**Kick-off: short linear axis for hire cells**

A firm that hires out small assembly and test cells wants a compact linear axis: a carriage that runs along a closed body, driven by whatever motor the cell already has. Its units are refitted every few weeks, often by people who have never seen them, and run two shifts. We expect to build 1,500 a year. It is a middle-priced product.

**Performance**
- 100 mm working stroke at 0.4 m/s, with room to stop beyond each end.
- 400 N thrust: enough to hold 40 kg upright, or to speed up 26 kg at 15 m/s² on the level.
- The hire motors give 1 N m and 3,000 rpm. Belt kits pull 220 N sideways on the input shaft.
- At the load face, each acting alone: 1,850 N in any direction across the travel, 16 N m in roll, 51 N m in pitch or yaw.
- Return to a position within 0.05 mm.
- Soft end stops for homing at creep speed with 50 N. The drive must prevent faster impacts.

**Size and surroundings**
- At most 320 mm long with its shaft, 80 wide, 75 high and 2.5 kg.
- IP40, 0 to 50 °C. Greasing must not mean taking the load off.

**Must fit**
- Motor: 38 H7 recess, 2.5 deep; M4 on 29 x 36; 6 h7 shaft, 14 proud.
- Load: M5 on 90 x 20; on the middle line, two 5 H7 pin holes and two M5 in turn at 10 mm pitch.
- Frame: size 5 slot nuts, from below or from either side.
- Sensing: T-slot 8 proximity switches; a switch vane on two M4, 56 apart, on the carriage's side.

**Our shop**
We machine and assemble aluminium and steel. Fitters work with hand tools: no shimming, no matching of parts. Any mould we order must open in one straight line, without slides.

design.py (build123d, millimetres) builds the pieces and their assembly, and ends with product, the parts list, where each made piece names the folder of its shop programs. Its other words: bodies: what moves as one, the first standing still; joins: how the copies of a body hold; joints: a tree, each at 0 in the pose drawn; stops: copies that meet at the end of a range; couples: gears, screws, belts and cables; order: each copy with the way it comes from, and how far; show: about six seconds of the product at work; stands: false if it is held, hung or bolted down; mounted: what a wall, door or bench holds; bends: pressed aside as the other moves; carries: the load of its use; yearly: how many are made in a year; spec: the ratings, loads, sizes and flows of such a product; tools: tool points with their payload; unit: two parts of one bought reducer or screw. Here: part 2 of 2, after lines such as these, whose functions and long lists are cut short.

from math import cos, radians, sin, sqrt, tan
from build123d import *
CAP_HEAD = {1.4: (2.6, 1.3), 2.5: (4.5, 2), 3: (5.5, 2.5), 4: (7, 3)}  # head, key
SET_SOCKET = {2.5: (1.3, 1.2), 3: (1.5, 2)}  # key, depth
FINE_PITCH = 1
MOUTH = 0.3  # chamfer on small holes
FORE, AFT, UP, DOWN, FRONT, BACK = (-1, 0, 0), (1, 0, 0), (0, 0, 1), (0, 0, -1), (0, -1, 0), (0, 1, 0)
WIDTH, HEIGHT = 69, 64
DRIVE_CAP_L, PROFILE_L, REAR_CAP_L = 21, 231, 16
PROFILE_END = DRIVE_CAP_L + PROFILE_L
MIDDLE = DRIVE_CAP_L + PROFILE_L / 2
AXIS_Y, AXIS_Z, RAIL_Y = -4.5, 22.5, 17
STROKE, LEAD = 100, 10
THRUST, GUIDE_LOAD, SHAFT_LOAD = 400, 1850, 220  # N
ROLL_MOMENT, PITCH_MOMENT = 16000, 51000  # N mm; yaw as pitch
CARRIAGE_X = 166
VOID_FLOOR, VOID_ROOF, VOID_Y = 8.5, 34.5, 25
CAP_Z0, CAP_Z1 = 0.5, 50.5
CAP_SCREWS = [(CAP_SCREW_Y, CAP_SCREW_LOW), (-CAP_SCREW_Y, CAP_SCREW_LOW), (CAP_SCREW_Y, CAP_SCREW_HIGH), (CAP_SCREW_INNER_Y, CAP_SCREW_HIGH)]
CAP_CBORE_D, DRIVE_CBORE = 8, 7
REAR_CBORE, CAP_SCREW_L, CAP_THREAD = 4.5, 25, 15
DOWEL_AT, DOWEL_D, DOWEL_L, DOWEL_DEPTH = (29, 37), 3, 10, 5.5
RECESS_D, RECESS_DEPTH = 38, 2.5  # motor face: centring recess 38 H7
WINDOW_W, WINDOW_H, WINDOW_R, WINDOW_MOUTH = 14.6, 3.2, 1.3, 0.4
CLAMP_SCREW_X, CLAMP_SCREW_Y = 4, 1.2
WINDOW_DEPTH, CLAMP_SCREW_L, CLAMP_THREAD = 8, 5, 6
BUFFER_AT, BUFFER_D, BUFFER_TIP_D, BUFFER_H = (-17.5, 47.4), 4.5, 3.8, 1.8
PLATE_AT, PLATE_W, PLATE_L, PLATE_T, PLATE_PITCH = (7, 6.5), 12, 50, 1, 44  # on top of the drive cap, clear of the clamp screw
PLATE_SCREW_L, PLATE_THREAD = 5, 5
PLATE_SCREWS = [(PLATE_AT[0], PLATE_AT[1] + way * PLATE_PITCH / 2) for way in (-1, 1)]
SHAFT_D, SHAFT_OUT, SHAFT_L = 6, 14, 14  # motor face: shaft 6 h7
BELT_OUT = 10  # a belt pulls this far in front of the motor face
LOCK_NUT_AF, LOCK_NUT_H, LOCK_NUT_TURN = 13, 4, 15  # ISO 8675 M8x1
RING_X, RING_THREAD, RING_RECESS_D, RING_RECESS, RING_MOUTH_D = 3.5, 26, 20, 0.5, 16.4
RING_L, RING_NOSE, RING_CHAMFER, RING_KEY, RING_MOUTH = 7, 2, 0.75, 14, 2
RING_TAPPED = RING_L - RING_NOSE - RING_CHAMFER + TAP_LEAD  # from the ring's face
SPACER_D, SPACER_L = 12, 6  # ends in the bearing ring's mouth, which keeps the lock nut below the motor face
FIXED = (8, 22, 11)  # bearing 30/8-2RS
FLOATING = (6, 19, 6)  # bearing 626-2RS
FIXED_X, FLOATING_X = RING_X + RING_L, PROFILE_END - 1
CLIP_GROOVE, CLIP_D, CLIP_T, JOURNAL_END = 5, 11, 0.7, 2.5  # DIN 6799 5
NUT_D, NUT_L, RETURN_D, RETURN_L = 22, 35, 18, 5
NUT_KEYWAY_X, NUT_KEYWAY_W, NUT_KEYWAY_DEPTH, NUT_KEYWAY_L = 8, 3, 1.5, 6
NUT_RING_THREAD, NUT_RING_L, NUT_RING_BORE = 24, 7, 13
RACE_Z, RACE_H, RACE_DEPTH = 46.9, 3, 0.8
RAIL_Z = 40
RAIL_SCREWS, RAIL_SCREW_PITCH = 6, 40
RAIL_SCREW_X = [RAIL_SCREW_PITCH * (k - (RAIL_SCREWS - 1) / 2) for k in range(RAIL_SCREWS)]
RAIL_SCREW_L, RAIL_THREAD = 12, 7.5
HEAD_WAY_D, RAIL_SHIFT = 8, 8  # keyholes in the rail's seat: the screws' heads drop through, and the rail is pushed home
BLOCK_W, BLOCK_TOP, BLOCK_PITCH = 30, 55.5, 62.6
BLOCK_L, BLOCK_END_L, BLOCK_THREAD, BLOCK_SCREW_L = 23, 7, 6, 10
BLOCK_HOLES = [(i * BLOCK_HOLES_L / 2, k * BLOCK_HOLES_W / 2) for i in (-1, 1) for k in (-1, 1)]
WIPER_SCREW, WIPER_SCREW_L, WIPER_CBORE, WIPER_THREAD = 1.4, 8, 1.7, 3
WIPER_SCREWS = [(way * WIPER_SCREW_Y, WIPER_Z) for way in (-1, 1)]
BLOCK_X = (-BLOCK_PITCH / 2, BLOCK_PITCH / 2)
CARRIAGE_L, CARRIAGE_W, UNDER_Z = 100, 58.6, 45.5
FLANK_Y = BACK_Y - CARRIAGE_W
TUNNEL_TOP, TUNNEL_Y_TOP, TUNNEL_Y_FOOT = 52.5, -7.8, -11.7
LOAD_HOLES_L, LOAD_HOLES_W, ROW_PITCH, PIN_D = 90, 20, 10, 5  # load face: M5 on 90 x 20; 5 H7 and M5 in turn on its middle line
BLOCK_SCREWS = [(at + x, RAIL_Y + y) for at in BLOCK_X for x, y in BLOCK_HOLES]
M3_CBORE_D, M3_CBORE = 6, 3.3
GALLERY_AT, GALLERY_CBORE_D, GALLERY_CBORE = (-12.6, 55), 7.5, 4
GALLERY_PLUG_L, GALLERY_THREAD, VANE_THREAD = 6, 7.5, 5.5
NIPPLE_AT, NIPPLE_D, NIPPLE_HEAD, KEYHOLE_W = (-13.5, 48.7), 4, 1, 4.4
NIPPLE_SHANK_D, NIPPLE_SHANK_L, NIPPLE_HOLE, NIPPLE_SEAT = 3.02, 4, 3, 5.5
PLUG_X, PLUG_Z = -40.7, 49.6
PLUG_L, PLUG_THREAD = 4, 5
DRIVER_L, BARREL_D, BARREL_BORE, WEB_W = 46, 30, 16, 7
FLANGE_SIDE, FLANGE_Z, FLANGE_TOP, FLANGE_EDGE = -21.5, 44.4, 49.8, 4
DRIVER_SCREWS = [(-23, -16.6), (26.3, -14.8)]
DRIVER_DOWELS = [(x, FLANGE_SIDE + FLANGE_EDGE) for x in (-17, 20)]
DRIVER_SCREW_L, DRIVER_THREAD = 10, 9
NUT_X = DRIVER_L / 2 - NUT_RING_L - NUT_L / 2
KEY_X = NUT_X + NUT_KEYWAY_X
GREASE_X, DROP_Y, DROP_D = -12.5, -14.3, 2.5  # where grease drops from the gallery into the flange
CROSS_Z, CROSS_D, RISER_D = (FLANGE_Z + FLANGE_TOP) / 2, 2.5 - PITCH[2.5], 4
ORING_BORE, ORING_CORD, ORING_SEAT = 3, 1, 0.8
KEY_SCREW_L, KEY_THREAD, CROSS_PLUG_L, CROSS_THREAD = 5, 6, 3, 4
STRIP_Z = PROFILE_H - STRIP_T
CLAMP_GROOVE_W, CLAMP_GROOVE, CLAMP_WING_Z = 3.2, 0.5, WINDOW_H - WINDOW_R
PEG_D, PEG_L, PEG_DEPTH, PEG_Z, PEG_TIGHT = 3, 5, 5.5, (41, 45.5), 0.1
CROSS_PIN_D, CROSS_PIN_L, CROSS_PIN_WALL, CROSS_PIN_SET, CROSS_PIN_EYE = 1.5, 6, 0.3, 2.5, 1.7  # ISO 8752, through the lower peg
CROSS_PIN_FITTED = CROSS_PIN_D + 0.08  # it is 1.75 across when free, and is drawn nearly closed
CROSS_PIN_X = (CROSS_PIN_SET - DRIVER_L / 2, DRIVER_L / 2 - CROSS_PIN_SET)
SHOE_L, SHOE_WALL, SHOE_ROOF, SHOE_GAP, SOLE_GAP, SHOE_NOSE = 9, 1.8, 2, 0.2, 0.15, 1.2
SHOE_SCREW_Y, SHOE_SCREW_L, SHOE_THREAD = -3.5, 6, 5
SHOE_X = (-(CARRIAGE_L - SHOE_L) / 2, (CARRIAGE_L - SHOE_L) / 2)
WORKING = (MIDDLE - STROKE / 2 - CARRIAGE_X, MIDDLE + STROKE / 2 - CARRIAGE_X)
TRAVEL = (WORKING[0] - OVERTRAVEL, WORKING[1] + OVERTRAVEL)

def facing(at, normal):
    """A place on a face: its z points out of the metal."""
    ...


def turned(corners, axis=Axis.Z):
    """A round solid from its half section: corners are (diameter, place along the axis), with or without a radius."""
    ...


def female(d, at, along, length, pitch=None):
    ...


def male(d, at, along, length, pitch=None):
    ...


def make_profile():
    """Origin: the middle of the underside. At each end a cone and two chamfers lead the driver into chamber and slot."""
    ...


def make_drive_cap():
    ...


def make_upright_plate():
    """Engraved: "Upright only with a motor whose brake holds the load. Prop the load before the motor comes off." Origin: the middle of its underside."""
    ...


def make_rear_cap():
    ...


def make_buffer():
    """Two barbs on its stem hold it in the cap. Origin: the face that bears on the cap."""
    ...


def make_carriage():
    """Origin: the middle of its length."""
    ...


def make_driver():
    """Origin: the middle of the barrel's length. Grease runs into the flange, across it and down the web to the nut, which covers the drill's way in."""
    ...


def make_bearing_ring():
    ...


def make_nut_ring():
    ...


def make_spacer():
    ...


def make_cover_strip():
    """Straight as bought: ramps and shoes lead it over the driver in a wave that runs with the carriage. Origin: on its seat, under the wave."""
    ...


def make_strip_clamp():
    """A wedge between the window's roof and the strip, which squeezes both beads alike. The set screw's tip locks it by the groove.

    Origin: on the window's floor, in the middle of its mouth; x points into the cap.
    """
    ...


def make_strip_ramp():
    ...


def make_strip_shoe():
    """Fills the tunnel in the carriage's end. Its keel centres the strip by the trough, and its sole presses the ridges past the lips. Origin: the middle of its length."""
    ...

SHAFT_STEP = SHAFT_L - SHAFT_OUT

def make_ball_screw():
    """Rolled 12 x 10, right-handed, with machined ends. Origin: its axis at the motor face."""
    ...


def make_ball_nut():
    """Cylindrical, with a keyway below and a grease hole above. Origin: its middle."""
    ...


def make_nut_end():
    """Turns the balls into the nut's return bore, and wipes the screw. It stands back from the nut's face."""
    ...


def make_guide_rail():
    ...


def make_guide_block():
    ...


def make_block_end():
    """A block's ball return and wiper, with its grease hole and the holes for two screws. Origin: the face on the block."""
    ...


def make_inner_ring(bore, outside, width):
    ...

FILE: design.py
def make_outer_ring(bore, outside, width):
    """With its balls and seals, which stand back from its faces."""
    inner, rim = bore + 0.32 * (outside - bore) + 0.1, outside - 0.3 * (outside - bore)
    with BuildPart() as ring:
        add(turned([(inner, MOUTH), (rim, MOUTH), (rim, 0), (outside - 2 * MOUTH, 0), (outside, MOUTH), (outside, width - MOUTH), (outside - 2 * MOUTH, width),
                    (rim, width), (rim, width - MOUTH), (inner, width - MOUTH)]))
    return ring.part


# Bought: fasteners and fittings

def socket(key, depth):
    with BuildPart() as recess:
        with BuildSketch():
            RegularPolygon(key / 2, 6, major_radius=False)
        extrude(amount=-depth)
    return recess.part


def make_cap_screw(d, length):
    """ISO 4762; DIN 912 under M1.6."""
    (head, key), tip = CAP_HEAD[d], 0.12 * d
    with BuildPart() as screw:
        add(turned([(0, -length), (d - 2 * tip, -length), (d, tip - length), (d, 0), (head, 0), (head, 0.9 * d), (head - 0.2 * d, d), (0, d)]))
        with Locations((0, 0, d)):
            add(socket(key, 0.55 * d), mode=Mode.SUBTRACT)
    return screw.part


def make_set_screw(d, length):
    """ISO 4026."""
    tip = 0.12 * d
    with BuildPart() as screw:
        add(turned([(0, -length), (d - 2 * tip, -length), (d, tip - length), (d, 0), (0, 0)]))
        add(socket(*SET_SOCKET[d]), mode=Mode.SUBTRACT)
    return screw.part


def make_lock_nut():
    corners = LOCK_NUT_AF / cos(radians(30))
    with BuildPart() as nut:
        with BuildSketch():
            RegularPolygon(corners / 2, 6)
        extrude(amount=LOCK_NUT_H)
        add(turned([(FIXED[0], 0), (LOCK_NUT_AF - 0.2, 0), (corners + 0.2, 0.6), (corners + 0.2, LOCK_NUT_H - 0.6),
                    (LOCK_NUT_AF - 0.2, LOCK_NUT_H), (FIXED[0], LOCK_NUT_H)]), mode=Mode.INTERSECT)
    return nut.part


def make_dowel():
    with BuildPart() as dowel:
        Cylinder(DOWEL_D / 2, DOWEL_L, align=(Align.CENTER, Align.CENTER, Align.MIN))
        chamfer(dowel.edges().filter_by(GeomType.CIRCLE), MOUTH)
    return dowel.part


def make_cross_pin():
    """Slotted spring pin. Origin: its middle."""
    with BuildPart() as pin:
        with BuildSketch():
            Circle(CROSS_PIN_FITTED / 2)
            Circle(CROSS_PIN_FITTED / 2 - CROSS_PIN_WALL, mode=Mode.SUBTRACT)
            Rectangle(CROSS_PIN_D, CROSS_PIN_WALL / 2, align=(Align.MIN, Align.CENTER), mode=Mode.SUBTRACT)
        extrude(amount=CROSS_PIN_L / 2, both=True)
    return pin.part


def make_clip():
    with BuildPart() as clip:
        with BuildSketch():
            Circle(CLIP_D / 2)
            Circle(CLIP_GROOVE / 2, mode=Mode.SUBTRACT)
            Rectangle(CLIP_D, 0.82 * CLIP_GROOVE, align=(Align.MIN, Align.CENTER), mode=Mode.SUBTRACT)
        extrude(amount=CLIP_T)
    return clip.part


def make_nipple():
    """Funnel type, to drive in. Origin: under its head."""
    # The shank's serrations, 3.1 over their crests, are drawn plain at their mean size
    with BuildPart() as nipple:
        add(turned([(1, -NIPPLE_SHANK_L), (NIPPLE_SHANK_D - 2 * MOUTH, -NIPPLE_SHANK_L), (NIPPLE_SHANK_D, MOUTH - NIPPLE_SHANK_L), (NIPPLE_SHANK_D, 0), (NIPPLE_D, 0),
                    (NIPPLE_D, NIPPLE_HEAD), (NIPPLE_D - 2 * MOUTH, NIPPLE_HEAD), (1, 0)]))
    return nipple.part


def make_o_ring():
    with BuildPart() as ring:
        Torus((ORING_BORE + ORING_CORD) / 2, ORING_CORD / 2)
    return ring.part


CAP_FACES = ((DRIVE_CAP_L, -1), (PROFILE_END, 1))  # where each cap meets the profile, and the way it lies
CARRIAGE_END = CARRIAGE_X - CARRIAGE_L / 2
CLAMP_SCREW_Z = STRIP_Z + WINDOW_H - CLAMP_GROOVE + CLAMP_SCREW_L
WIPER_SEAT = BLOCK_L / 2 + BLOCK_END_L - WIPER_CBORE


def on_axis(x, normal=AFT):
    return facing((x, AXIS_Y, AXIS_Z), normal)


if __name__ == "__main__":
    buffer, dowel, clamp, ramp, shoe = make_buffer(), make_dowel(), make_strip_clamp(), make_strip_ramp(), make_strip_shoe()
    block, block_end, wiper_screw, nut_end = make_guide_block(), make_block_end(), make_cap_screw(WIPER_SCREW, WIPER_SCREW_L), make_nut_end()
    cap_screw, rail_screw, block_screw = make_cap_screw(4, CAP_SCREW_L), make_cap_screw(4, RAIL_SCREW_L), make_cap_screw(3, BLOCK_SCREW_L)
    clamp_screw, shoe_screw, cross_pin = make_set_screw(3, CLAMP_SCREW_L), make_cap_screw(2.5, SHOE_SCREW_L), make_cross_pin()
    driver_screw, plate_screw = make_cap_screw(3, DRIVER_SCREW_L), make_cap_screw(2.5, PLATE_SCREW_L)
    assembly = Compound(children=[
        Location((MIDDLE, 0, 0)) * make_profile(),  # Profile-1
        Location((DRIVE_CAP_L, 0, 0)) * make_drive_cap(),  # Drive cap-1
        Location((PROFILE_END, 0, 0)) * make_rear_cap(),  # Rear cap-1
        Location((*PLATE_AT, CAP_Z1)) * make_upright_plate(),  # Upright plate-1
        *[Location((*at, CAP_Z1 + PLATE_T)) * plate_screw for at in PLATE_SCREWS],  # Plate screw
        *[facing((DRIVE_CBORE, *at), FORE) * cap_screw for at in CAP_SCREWS],  # Cap screw
        *[facing((PROFILE_END + REAR_CAP_L - REAR_CBORE, *at), AFT) * cap_screw for at in CAP_SCREWS],  # Cap screw
        *[facing((x - DOWEL_L / 2, *DOWEL_AT), AFT) * dowel for x, way in CAP_FACES],  # Dowel
        *[facing((x, *BUFFER_AT), (-way, 0, 0)) * buffer for x, way in CAP_FACES],  # Buffer
        Location((MIDDLE, RAIL_Y, 0)) * make_guide_rail(),  # Guide rail-1
        *[facing((MIDDLE + x, RAIL_Y, VOID_ROOF), DOWN) * rail_screw for x in RAIL_SCREW_X],  # Rail screw
        Location((CARRIAGE_X, AXIS_Y, STRIP_Z)) * make_cover_strip(),  # Cover strip-1
        *[Location((x, AXIS_Y, STRIP_Z), (0, 0, 90 - 90 * way)) * clamp for x, way in CAP_FACES],  # Strip clamp
        *[Location((x + way * CLAMP_SCREW_X, CLAMP_SCREW_Y, CLAMP_SCREW_Z)) * clamp_screw for x, way in CAP_FACES],  # Clamp screw
        on_axis(FIXED_X, FORE) * make_bearing_ring(),  # Bearing ring-1
        on_axis(FIXED_X) * make_outer_ring(*FIXED),  # Fixed bearing outer ring-1
        on_axis(FIXED_X) * make_inner_ring(*FIXED),  # Fixed bearing inner ring-1
        on_axis(FLOATING_X) * make_outer_ring(*FLOATING),  # Floating bearing outer ring-1
        on_axis(FLOATING_X) * make_inner_ring(*FLOATING),  # Floating bearing inner ring-1
        on_axis(FLOATING_X + FLOATING[2]) * make_clip(),  # Retaining clip-1
        Location((0, AXIS_Y, AXIS_Z)) * make_ball_screw(),  # Ball screw-1
        on_axis(FIXED_X - SPACER_L) * make_spacer(),  # Spacer-1
        on_axis(FIXED_X - SPACER_L, FORE) * Rotation(0, 0, LOCK_NUT_TURN) * make_lock_nut(),  # Lock nut-1
        Location((CARRIAGE_X + NUT_X, AXIS_Y, AXIS_Z)) * make_ball_nut(),  # Ball nut-1
        *[on_axis(CARRIAGE_X + NUT_X + way * (NUT_L / 2 - RETURN_L), (way, 0, 0)) * nut_end for way in (-1, 1)],  # Nut end
        on_axis(CARRIAGE_X + NUT_X + NUT_L / 2) * make_nut_ring(),  # Nut ring-1
        Location((CARRIAGE_X, 0, 0)) * make_driver(),  # Driver-1
        facing((CARRIAGE_X + KEY_X, AXIS_Y, AXIS_Z - NUT_D / 2 + NUT_KEYWAY_DEPTH - KEY_SCREW_L), DOWN) * make_set_screw(3, KEY_SCREW_L),  # Key screw-1
        facing((CARRIAGE_X + GREASE_X, FLANGE_SIDE, CROSS_Z), FRONT) * make_set_screw(2.5, CROSS_PLUG_L),  # Driver plug-1
        Location((CARRIAGE_X + GREASE_X, DROP_Y, FLANGE_TOP - ORING_SEAT / 2)) * make_o_ring(),  # O-ring-1
        *[Location((CARRIAGE_X + way * DRIVER_L / 2, AXIS_Y, 0), (0, 0, 90 - 90 * way)) * ramp for way in (-1, 1)],  # Strip ramp
        *[facing((CARRIAGE_X + x, AXIS_Y, PEG_Z[0]), BACK) * cross_pin for x in CROSS_PIN_X],  # Cross pin
        *[Location((CARRIAGE_X + x, RAIL_Y, 0)) * block for x in BLOCK_X],  # Guide block
        *[Location((CARRIAGE_X + x + way * BLOCK_L / 2, RAIL_Y, 0), (0, 0, 90 - 90 * way)) * block_end for x in BLOCK_X for way in (-1, 1)],  # Block end
        *[facing((CARRIAGE_X + x + way * WIPER_SEAT, RAIL_Y + y, z), (way, 0, 0)) * wiper_screw for x in BLOCK_X for way in (-1, 1) for y, z in WIPER_SCREWS],  # Wiper screw
        Location((CARRIAGE_X, 0, 0)) * make_carriage(),  # Carriage-1
        *[Location((CARRIAGE_X + x, y, HEIGHT - M3_CBORE)) * block_screw for x, y in BLOCK_SCREWS],  # Block screw
        *[Location((CARRIAGE_X + x, y, FLANGE_TOP - DOWEL_L / 2)) * dowel for x, y in DRIVER_DOWELS],  # Dowel
        *[facing((CARRIAGE_X + x, y, FLANGE_Z + M3_CBORE), DOWN) * driver_screw for x, y in DRIVER_SCREWS],  # Driver screw
        facing((CARRIAGE_END + GALLERY_CBORE, *GALLERY_AT), FORE) * make_cap_screw(4, GALLERY_PLUG_L),  # Gallery plug-1
        facing((CARRIAGE_END + NIPPLE_HEAD, *NIPPLE_AT), FORE) * make_nipple(),  # Grease nipple-1
        facing((CARRIAGE_X + PLUG_X, FLANK_Y + M3_CBORE, PLUG_Z), FRONT) * make_cap_screw(3, PLUG_L),  # Inlet plug-1
        *[Location((CARRIAGE_X + x, 0, 0)) * shoe for x in SHOE_X],  # Strip shoe
        *[facing((CARRIAGE_X + x, SHOE_SCREW_Y, TUNNEL_TOP - SHOE_ROOF), DOWN) * shoe_screw for x in SHOE_X],  # Shoe screw
    ])


def copies(name, count, first=1):
    return [f"{name}-{k}" for k in range(first, first + count)]


def made(folder, material, finish, **more):
    return {"folder": folder, "material": material, "finish": finish, **more}


def put(names, way, travel):
    return {"put": [names] if isinstance(names, str) else names, "from": list(way), "travel": travel}


SCREW_SET = "rolled ball screw 12 x 10, class 7, with cylindrical nut and machined ends"
GUIDE = "recirculating ball guide to order, rail 17 x 10 tapped from below, with two blocks"
FIXED_BEARING = "double-row angular contact ball bearing 30/8-2RS, 8 x 22 x 11"
ANODISED, PLATED = "anodised aluminium", "zinc steel"

# The axis is sold without motor, brake, encoder or switches, so it has no drives and no cables.
# Its screw back-drives: upright, only the brake of the user's motor holds the carriage.
product = {
    "name": "Ball screw linear axis, size 70, 100 mm stroke",
    "yearly": 1500,
    "pieces": {
        "Profile": made("profile", "aluminium 6063-T6", ANODISED),
        "Drive cap": made("drive_cap", "aluminium 6061-T6", ANODISED, threads=[female(RING_THREAD, (RECESS_DEPTH - DRIVE_CAP_L, AXIS_Y, AXIS_Z), AFT, RING_X + RING_TAPPED - RECESS_DEPTH, FINE_PITCH)]),
        "Rear cap": made("rear_cap", "aluminium 6061-T6", ANODISED),
        "Carriage": made("carriage", "aluminium 6063-T6", ANODISED),
        "Driver": made("driver", "aluminium 6063-T6", ANODISED, threads=[female(NUT_RING_THREAD, (DRIVER_L / 2, AXIS_Y, AXIS_Z), FORE, RING_TAPPED, FINE_PITCH)]),
        "Bearing ring": made("bearing_ring", "free-cutting steel 11SMnPb30", "blackened steel", threads=[male(RING_THREAD, (0, 0, RING_L), DOWN, RING_L - RING_NOSE, FINE_PITCH)]),
        "Nut ring": made("nut_ring", "free-cutting steel 11SMnPb30", "blackened steel", threads=[male(NUT_RING_THREAD, (0, 0, NUT_RING_L), DOWN, NUT_RING_L - RING_NOSE, FINE_PITCH)]),
        "Spacer": made("spacer", "steel C45", "blackened steel"),
        "Upright plate": made("upright_plate", "aluminium 6061-T6", ANODISED),
        "Strip clamp": made("strip_clamp", "PA6-GF30", "black plastic"),
        "Strip ramp": made("strip_ramp", "acetal (POM)", "black plastic"),
        "Strip shoe": made("strip_shoe", "acetal (POM)", "black plastic"),
        "Buffer": made("buffer", "TPU", "black plastic"),
        "Cover strip": {"bought": "polyurethane cover strip 12 x 1.6, extruded to order, by the metre", "material": "TPU", "finish": "#2b292a plastic", "grams": 4},
        "Ball screw": {"bought": SCREW_SET, "material": "steel", "finish": "steel", "grams": 200, "threads": [male(FIXED[0], (SHAFT_STEP, 0, 0), AFT, RING_X + 2 - SHAFT_STEP, FINE_PITCH)]},
        "Ball nut": {"bought": SCREW_SET, "material": "steel", "finish": "steel", "grams": 62},
        "Nut end": {"bought": SCREW_SET, "material": "acetal (POM)", "finish": "white plastic", "grams": 1},
        "Guide rail": {"bought": GUIDE, "material": "steel", "finish": "steel", "grams": 275, "threads": [female(4, (x, 0, RAIL_Z), UP, RAIL_THREAD) for x in RAIL_SCREW_X]},
        "Guide block": {"bought": GUIDE, "material": "steel", "finish": "steel", "grams": 40, "threads": [
            *[female(3, (*at, BLOCK_TOP), DOWN, BLOCK_THREAD) for at in BLOCK_HOLES],
            *[female(WIPER_SCREW, (way * BLOCK_L / 2, *at), (-way, 0, 0), WIPER_THREAD) for way in (-1, 1) for at in WIPER_SCREWS]]},
        "Block end": {"bought": GUIDE, "material": "acetal (POM)", "finish": "#2e2826 plastic", "grams": 3},
        "Wiper screw": {"bought": GUIDE, "material": "steel", "finish": "blackened steel", "grams": 0.1, "threads": [male(WIPER_SCREW, (0, 0, 0), DOWN, WIPER_SCREW_L)]},
        "Fixed bearing outer ring": {"bought": FIXED_BEARING, "material": "steel", "finish": "steel", "grams": 15},
        "Fixed bearing inner ring": {"bought": FIXED_BEARING, "material": "steel", "finish": "steel", "grams": 5},
        "Floating bearing outer ring": {"bought": "BEARING 626"},
        "Floating bearing inner ring": {"bought": "BEARING 626"},
        "Retaining clip": {"bought": f"DIN6799 {CLIP_GROOVE}"},
        "Lock nut": {"bought": "thin nut ISO 8675 M8x1", "material": "steel", "finish": PLATED, "grams": 3, "threads": [female(FIXED[0], (0, 0, 0), UP, LOCK_NUT_H, FINE_PITCH)]},
        "Cap screw": {"bought": f"ISO4762 M4x{CAP_SCREW_L}", "finish": PLATED},
        "Rail screw": {"bought": f"ISO4762 M4x{RAIL_SCREW_L}", "finish": PLATED},
        "Driver screw": {"bought": f"ISO4762 M3x{DRIVER_SCREW_L}", "finish": PLATED},
        "Gallery plug": {"bought": f"ISO4762 M4x{GALLERY_PLUG_L}", "finish": PLATED},
        "Block screw": {"bought": f"ISO4762 M3x{BLOCK_SCREW_L}", "finish": PLATED},
        "Inlet plug": {"bought": f"ISO4762 M3x{PLUG_L}", "finish": PLATED},
        "Shoe screw": {"bought": f"ISO4762 M2.5x{SHOE_SCREW_L}", "finish": PLATED},
        "Plate screw": {"bought": f"ISO4762 M2.5x{PLATE_SCREW_L}", "finish": PLATED},
        "Clamp screw": {"bought": f"ISO4026 M3x{CLAMP_SCREW_L}", "finish": PLATED},
        "Key screw": {"bought": f"ISO4026 M3x{KEY_SCREW_L}"},
        "Driver plug": {"bought": f"ISO4026 M2.5x{CROSS_PLUG_L}"},
        "Dowel": {"bought": f"ISO2338 {DOWEL_D}x{DOWEL_L}"},
        "Cross pin": {"bought": f"slotted spring pin ISO 8752 {CROSS_PIN_D} x {CROSS_PIN_L}", "material": "spring steel", "finish": "blackened steel", "grams": 0.05},
        "O-ring": {"bought": f"ORING {ORING_BORE}x{ORING_CORD}", "material": "rubber NBR"},
        "Grease nipple": {"bought": "funnel grease nipple with serrated shank, to drive into a 3 mm hole", "material": "steel", "finish": PLATED, "grams": 0.3},
    },
    "bodies": {
        "frame": ["Profile-1"],
        "spindle": ["Ball screw-1", "Fixed bearing inner ring-1", "Floating bearing inner ring-1", "Retaining clip-1", "Spacer-1", "Lock nut-1"],
        "carriage": ["Carriage-1", "Driver-1", "Ball nut-1", "Nut ring-1", "Key screw-1", "Driver plug-1", "O-ring-1", "Gallery plug-1", "Grease nipple-1", "Inlet plug-1",
                     *copies("Driver screw", 2), *copies("Dowel", 2, first=3),
                     *copies("Nut end", 2), *copies("Guide block", 2), *copies("Block end", 4), *copies("Wiper screw", 8), *copies("Block screw", 8),
                     *copies("Strip ramp", 2), *copies("Cross pin", 2), *copies("Strip shoe", 2), *copies("Shoe screw", 2)],
    },
    # Both threaded rings, the lock nut and the screws go in with locking compound, which also seals the three plugs. It has no join here
    "joins": [
        ["Dowel-1", "Drive cap-1", "press"], ["Dowel-2", "Rear cap-1", "press"], ["Dowel-3", "Carriage-1", "press"], ["Dowel-4", "Carriage-1", "press"],
        ["Buffer-1", "Drive cap-1", "press"], ["Buffer-2", "Rear cap-1", "press"],
        ["Floating bearing inner ring-1", "Ball screw-1", "press"],
        ["Strip ramp-1", "Driver-1", "press"], ["Strip ramp-2", "Driver-1", "press"],
        ["Cross pin-1", "Driver-1", "press"], ["Cross pin-2", "Driver-1", "press"],
        ["Grease nipple-1", "Carriage-1", "press"],
    ],
    "joints": [
        {"name": "travel", "type": "slide", "on": "frame", "moves": "carriage", "at": [CARRIAGE_X, RAIL_Y, RACE_Z], "axis": AFT, "range": TRAVEL},
        {"name": "input shaft", "type": "hinge", "on": "frame", "moves": "spindle", "at": [FIXED_X, AXIS_Y, AXIS_Z], "axis": FORE},
    ],
    "couples": [{"follows": "input shaft", "drive": "travel", "ratio": 360 / LEAD, "between": ["Ball screw-1", "Ball nut-1"], "unit": True}],
    "stops": [{"joint": "travel", "at": TRAVEL[0], "between": ["Carriage-1", "Buffer-1"]}, {"joint": "travel", "at": TRAVEL[1], "between": ["Carriage-1", "Buffer-2"]}],
    # Only the ramps and shoes touch the strip: they lead it clear of driver and carriage, in a wave that travels with them.
    "bends": [["Cover strip-1", other] for other in (*copies("Strip ramp", 2), *copies("Strip shoe", 2), "Driver-1", "Carriage-1")],
    # The thrust holds 40 kg upright, or speeds up 26 kg at 15 m/s2 on the level.
    "tools": [{"on": "Carriage-1", "at": [CARRIAGE_X, RAIL_Y, HEIGHT], "payload_kg": 40}],
    "order": [
        {"put": ["Profile-1"]},
        {"group": "guide", "steps": [
            {"put": ["Guide rail-1", *copies("Guide block", 2), *copies("Block end", 4), *copies("Wiper screw", 8)]},
            put(copies("Rail screw", RAIL_SCREWS), DOWN, 15),
        ]},
        # The rail screws are a turn loose until the rail is home; then it is held against the seat's front flank, and they are tightened through the base slot.
        {"put": ["@guide"], "path": [[-RAIL_SHIFT, 0, 0], [0, 0, 20]]},
        {"group": "load plate", "steps": [
            {"put": ["Carriage-1"]},
            put(copies("Dowel", 2, first=3), DOWN, 15),
            put(copies("Strip shoe", 2), DOWN, 15),
            put(copies("Shoe screw", 2), DOWN, 15),
            put(["Grease nipple-1", "Gallery plug-1"], FORE, 15),
            put("Inlet plug-1", FRONT, 10),
        ]},
        {"group": "slide", "steps": [
            {"put": ["Ball screw-1", "Ball nut-1", *copies("Nut end", 2)]},
            put("Driver-1", FORE, 220),
            put("Key screw-1", DOWN, 10),
            put("Nut ring-1", AFT, 85),
            put("Driver plug-1", FRONT, 10),
            put("Strip ramp-1", FORE, 10),
            put("Strip ramp-2", AFT, 10),
            put(copies("Cross pin", 2), BACK, 10),
            put(["Floating bearing outer ring-1", "Floating bearing inner ring-1"], AFT, 15),
            put("Retaining clip-1", DOWN, 15),
            put("O-ring-1", UP, 10),
            put("Cover strip-1", UP, 15),
            put("@load plate", UP, 20),
            put(copies("Driver screw", 2), DOWN, 55),
        ]},
        # Held by its carriage, the slide goes in from the drive end, just clear of the blocks, and is set down on them with its datum shoulder against them.
        {"put": ["@slide"], "path": [[0, 0, MOUTH], [-250, 0, 0]]},
        put(copies("Block screw", 8), UP, 20),
        {"group": "drive end", "steps": [
            {"put": ["Drive cap-1"]},
            put(["Fixed bearing outer ring-1", "Fixed bearing inner ring-1"], FORE, 25),
            put("Bearing ring-1", FORE, 15),
            put(["Dowel-1", "Buffer-1"], AFT, 10),
            put("Upright plate-1", UP, 10),
            put(copies("Plate screw", 2), UP, 10),
        ]},
        put("@drive end", FORE, 45),
        put(copies("Cap screw", 4), FORE, 35),
        put("Spacer-1", FORE, 30),
        put("Lock nut-1", FORE, 20),
        {"group": "rear end", "steps": [{"put": ["Rear cap-1"]}, put(["Dowel-2", "Buffer-2"], FORE, 10)]},
        put("@rear end", AFT, 20),
        put(copies("Cap screw", 4, first=5), AFT, 35),
        {"put": ["Strip clamp-1"], "path": [[10, 0, 0], [0, 0, 20]]},
        {"put": ["Strip clamp-2"], "path": [[-10, 0, 0], [0, 0, 20]]},
        put(copies("Clamp screw", 2), UP, 10),
        # The cap screws are still loose. The carriage is run up to each cap in turn, and that cap is tightened.
    ],
    "show": [
        {"move": {"travel": WORKING[0]}, "seconds": 1.6},
        {"move": {"travel": WORKING[1]}, "seconds": 1.6},
        {"move": {"travel": WORKING[0] + STROKE / 2}, "seconds": 1},
        {"move": {"travel": WORKING[0] + STROKE / 4}, "seconds": 0.7},
        {"move": {"travel": 0}, "seconds": 1.1},
    ],
    "stands": False,
    "mounted": ["Profile-1"],
    "carries": [{"on": ["Carriage-1"], "newtons": GUIDE_LOAD}],
    "spec": {
        "size": [SHAFT_OUT + PROFILE_END + REAR_CAP_L, WIDTH, HEIGHT],
        "grams": 2070,
        "ip": 40,
        "work": [{"drive": "input shaft", "by": "motor", "out": "travel", "travel": STROKE, "newtons": THRUST, "rated": 1000}],
        "loads": [
            *[{"on": "Carriage-1", "newtons": GUIDE_LOAD, "way": way, "at": [CARRIAGE_X, RAIL_Y, HEIGHT]} for way in (DOWN, UP, FRONT, BACK)],
            # Roll, pitch and yaw are rated as pure moments. Here each is a force at the load holes
            {"on": "Carriage-1", "newtons": ROLL_MOMENT / (LOAD_HOLES_W / 2), "way": DOWN, "at": [CARRIAGE_X, RAIL_Y + LOAD_HOLES_W / 2, HEIGHT]},
            *[{"on": "Carriage-1", "newtons": round(PITCH_MOMENT / (LOAD_HOLES_L / 2)), "way": way, "at": [CARRIAGE_X + LOAD_HOLES_L / 2, RAIL_Y, HEIGHT]} for way in (UP, FRONT)],
            {"joint": "travel", "newtons": THRUST},
            {"on": "Ball screw-1", "newtons": SHAFT_LOAD, "way": DOWN, "at": [-BELT_OUT, AXIS_Y, AXIS_Z]},
        ],
    },
}
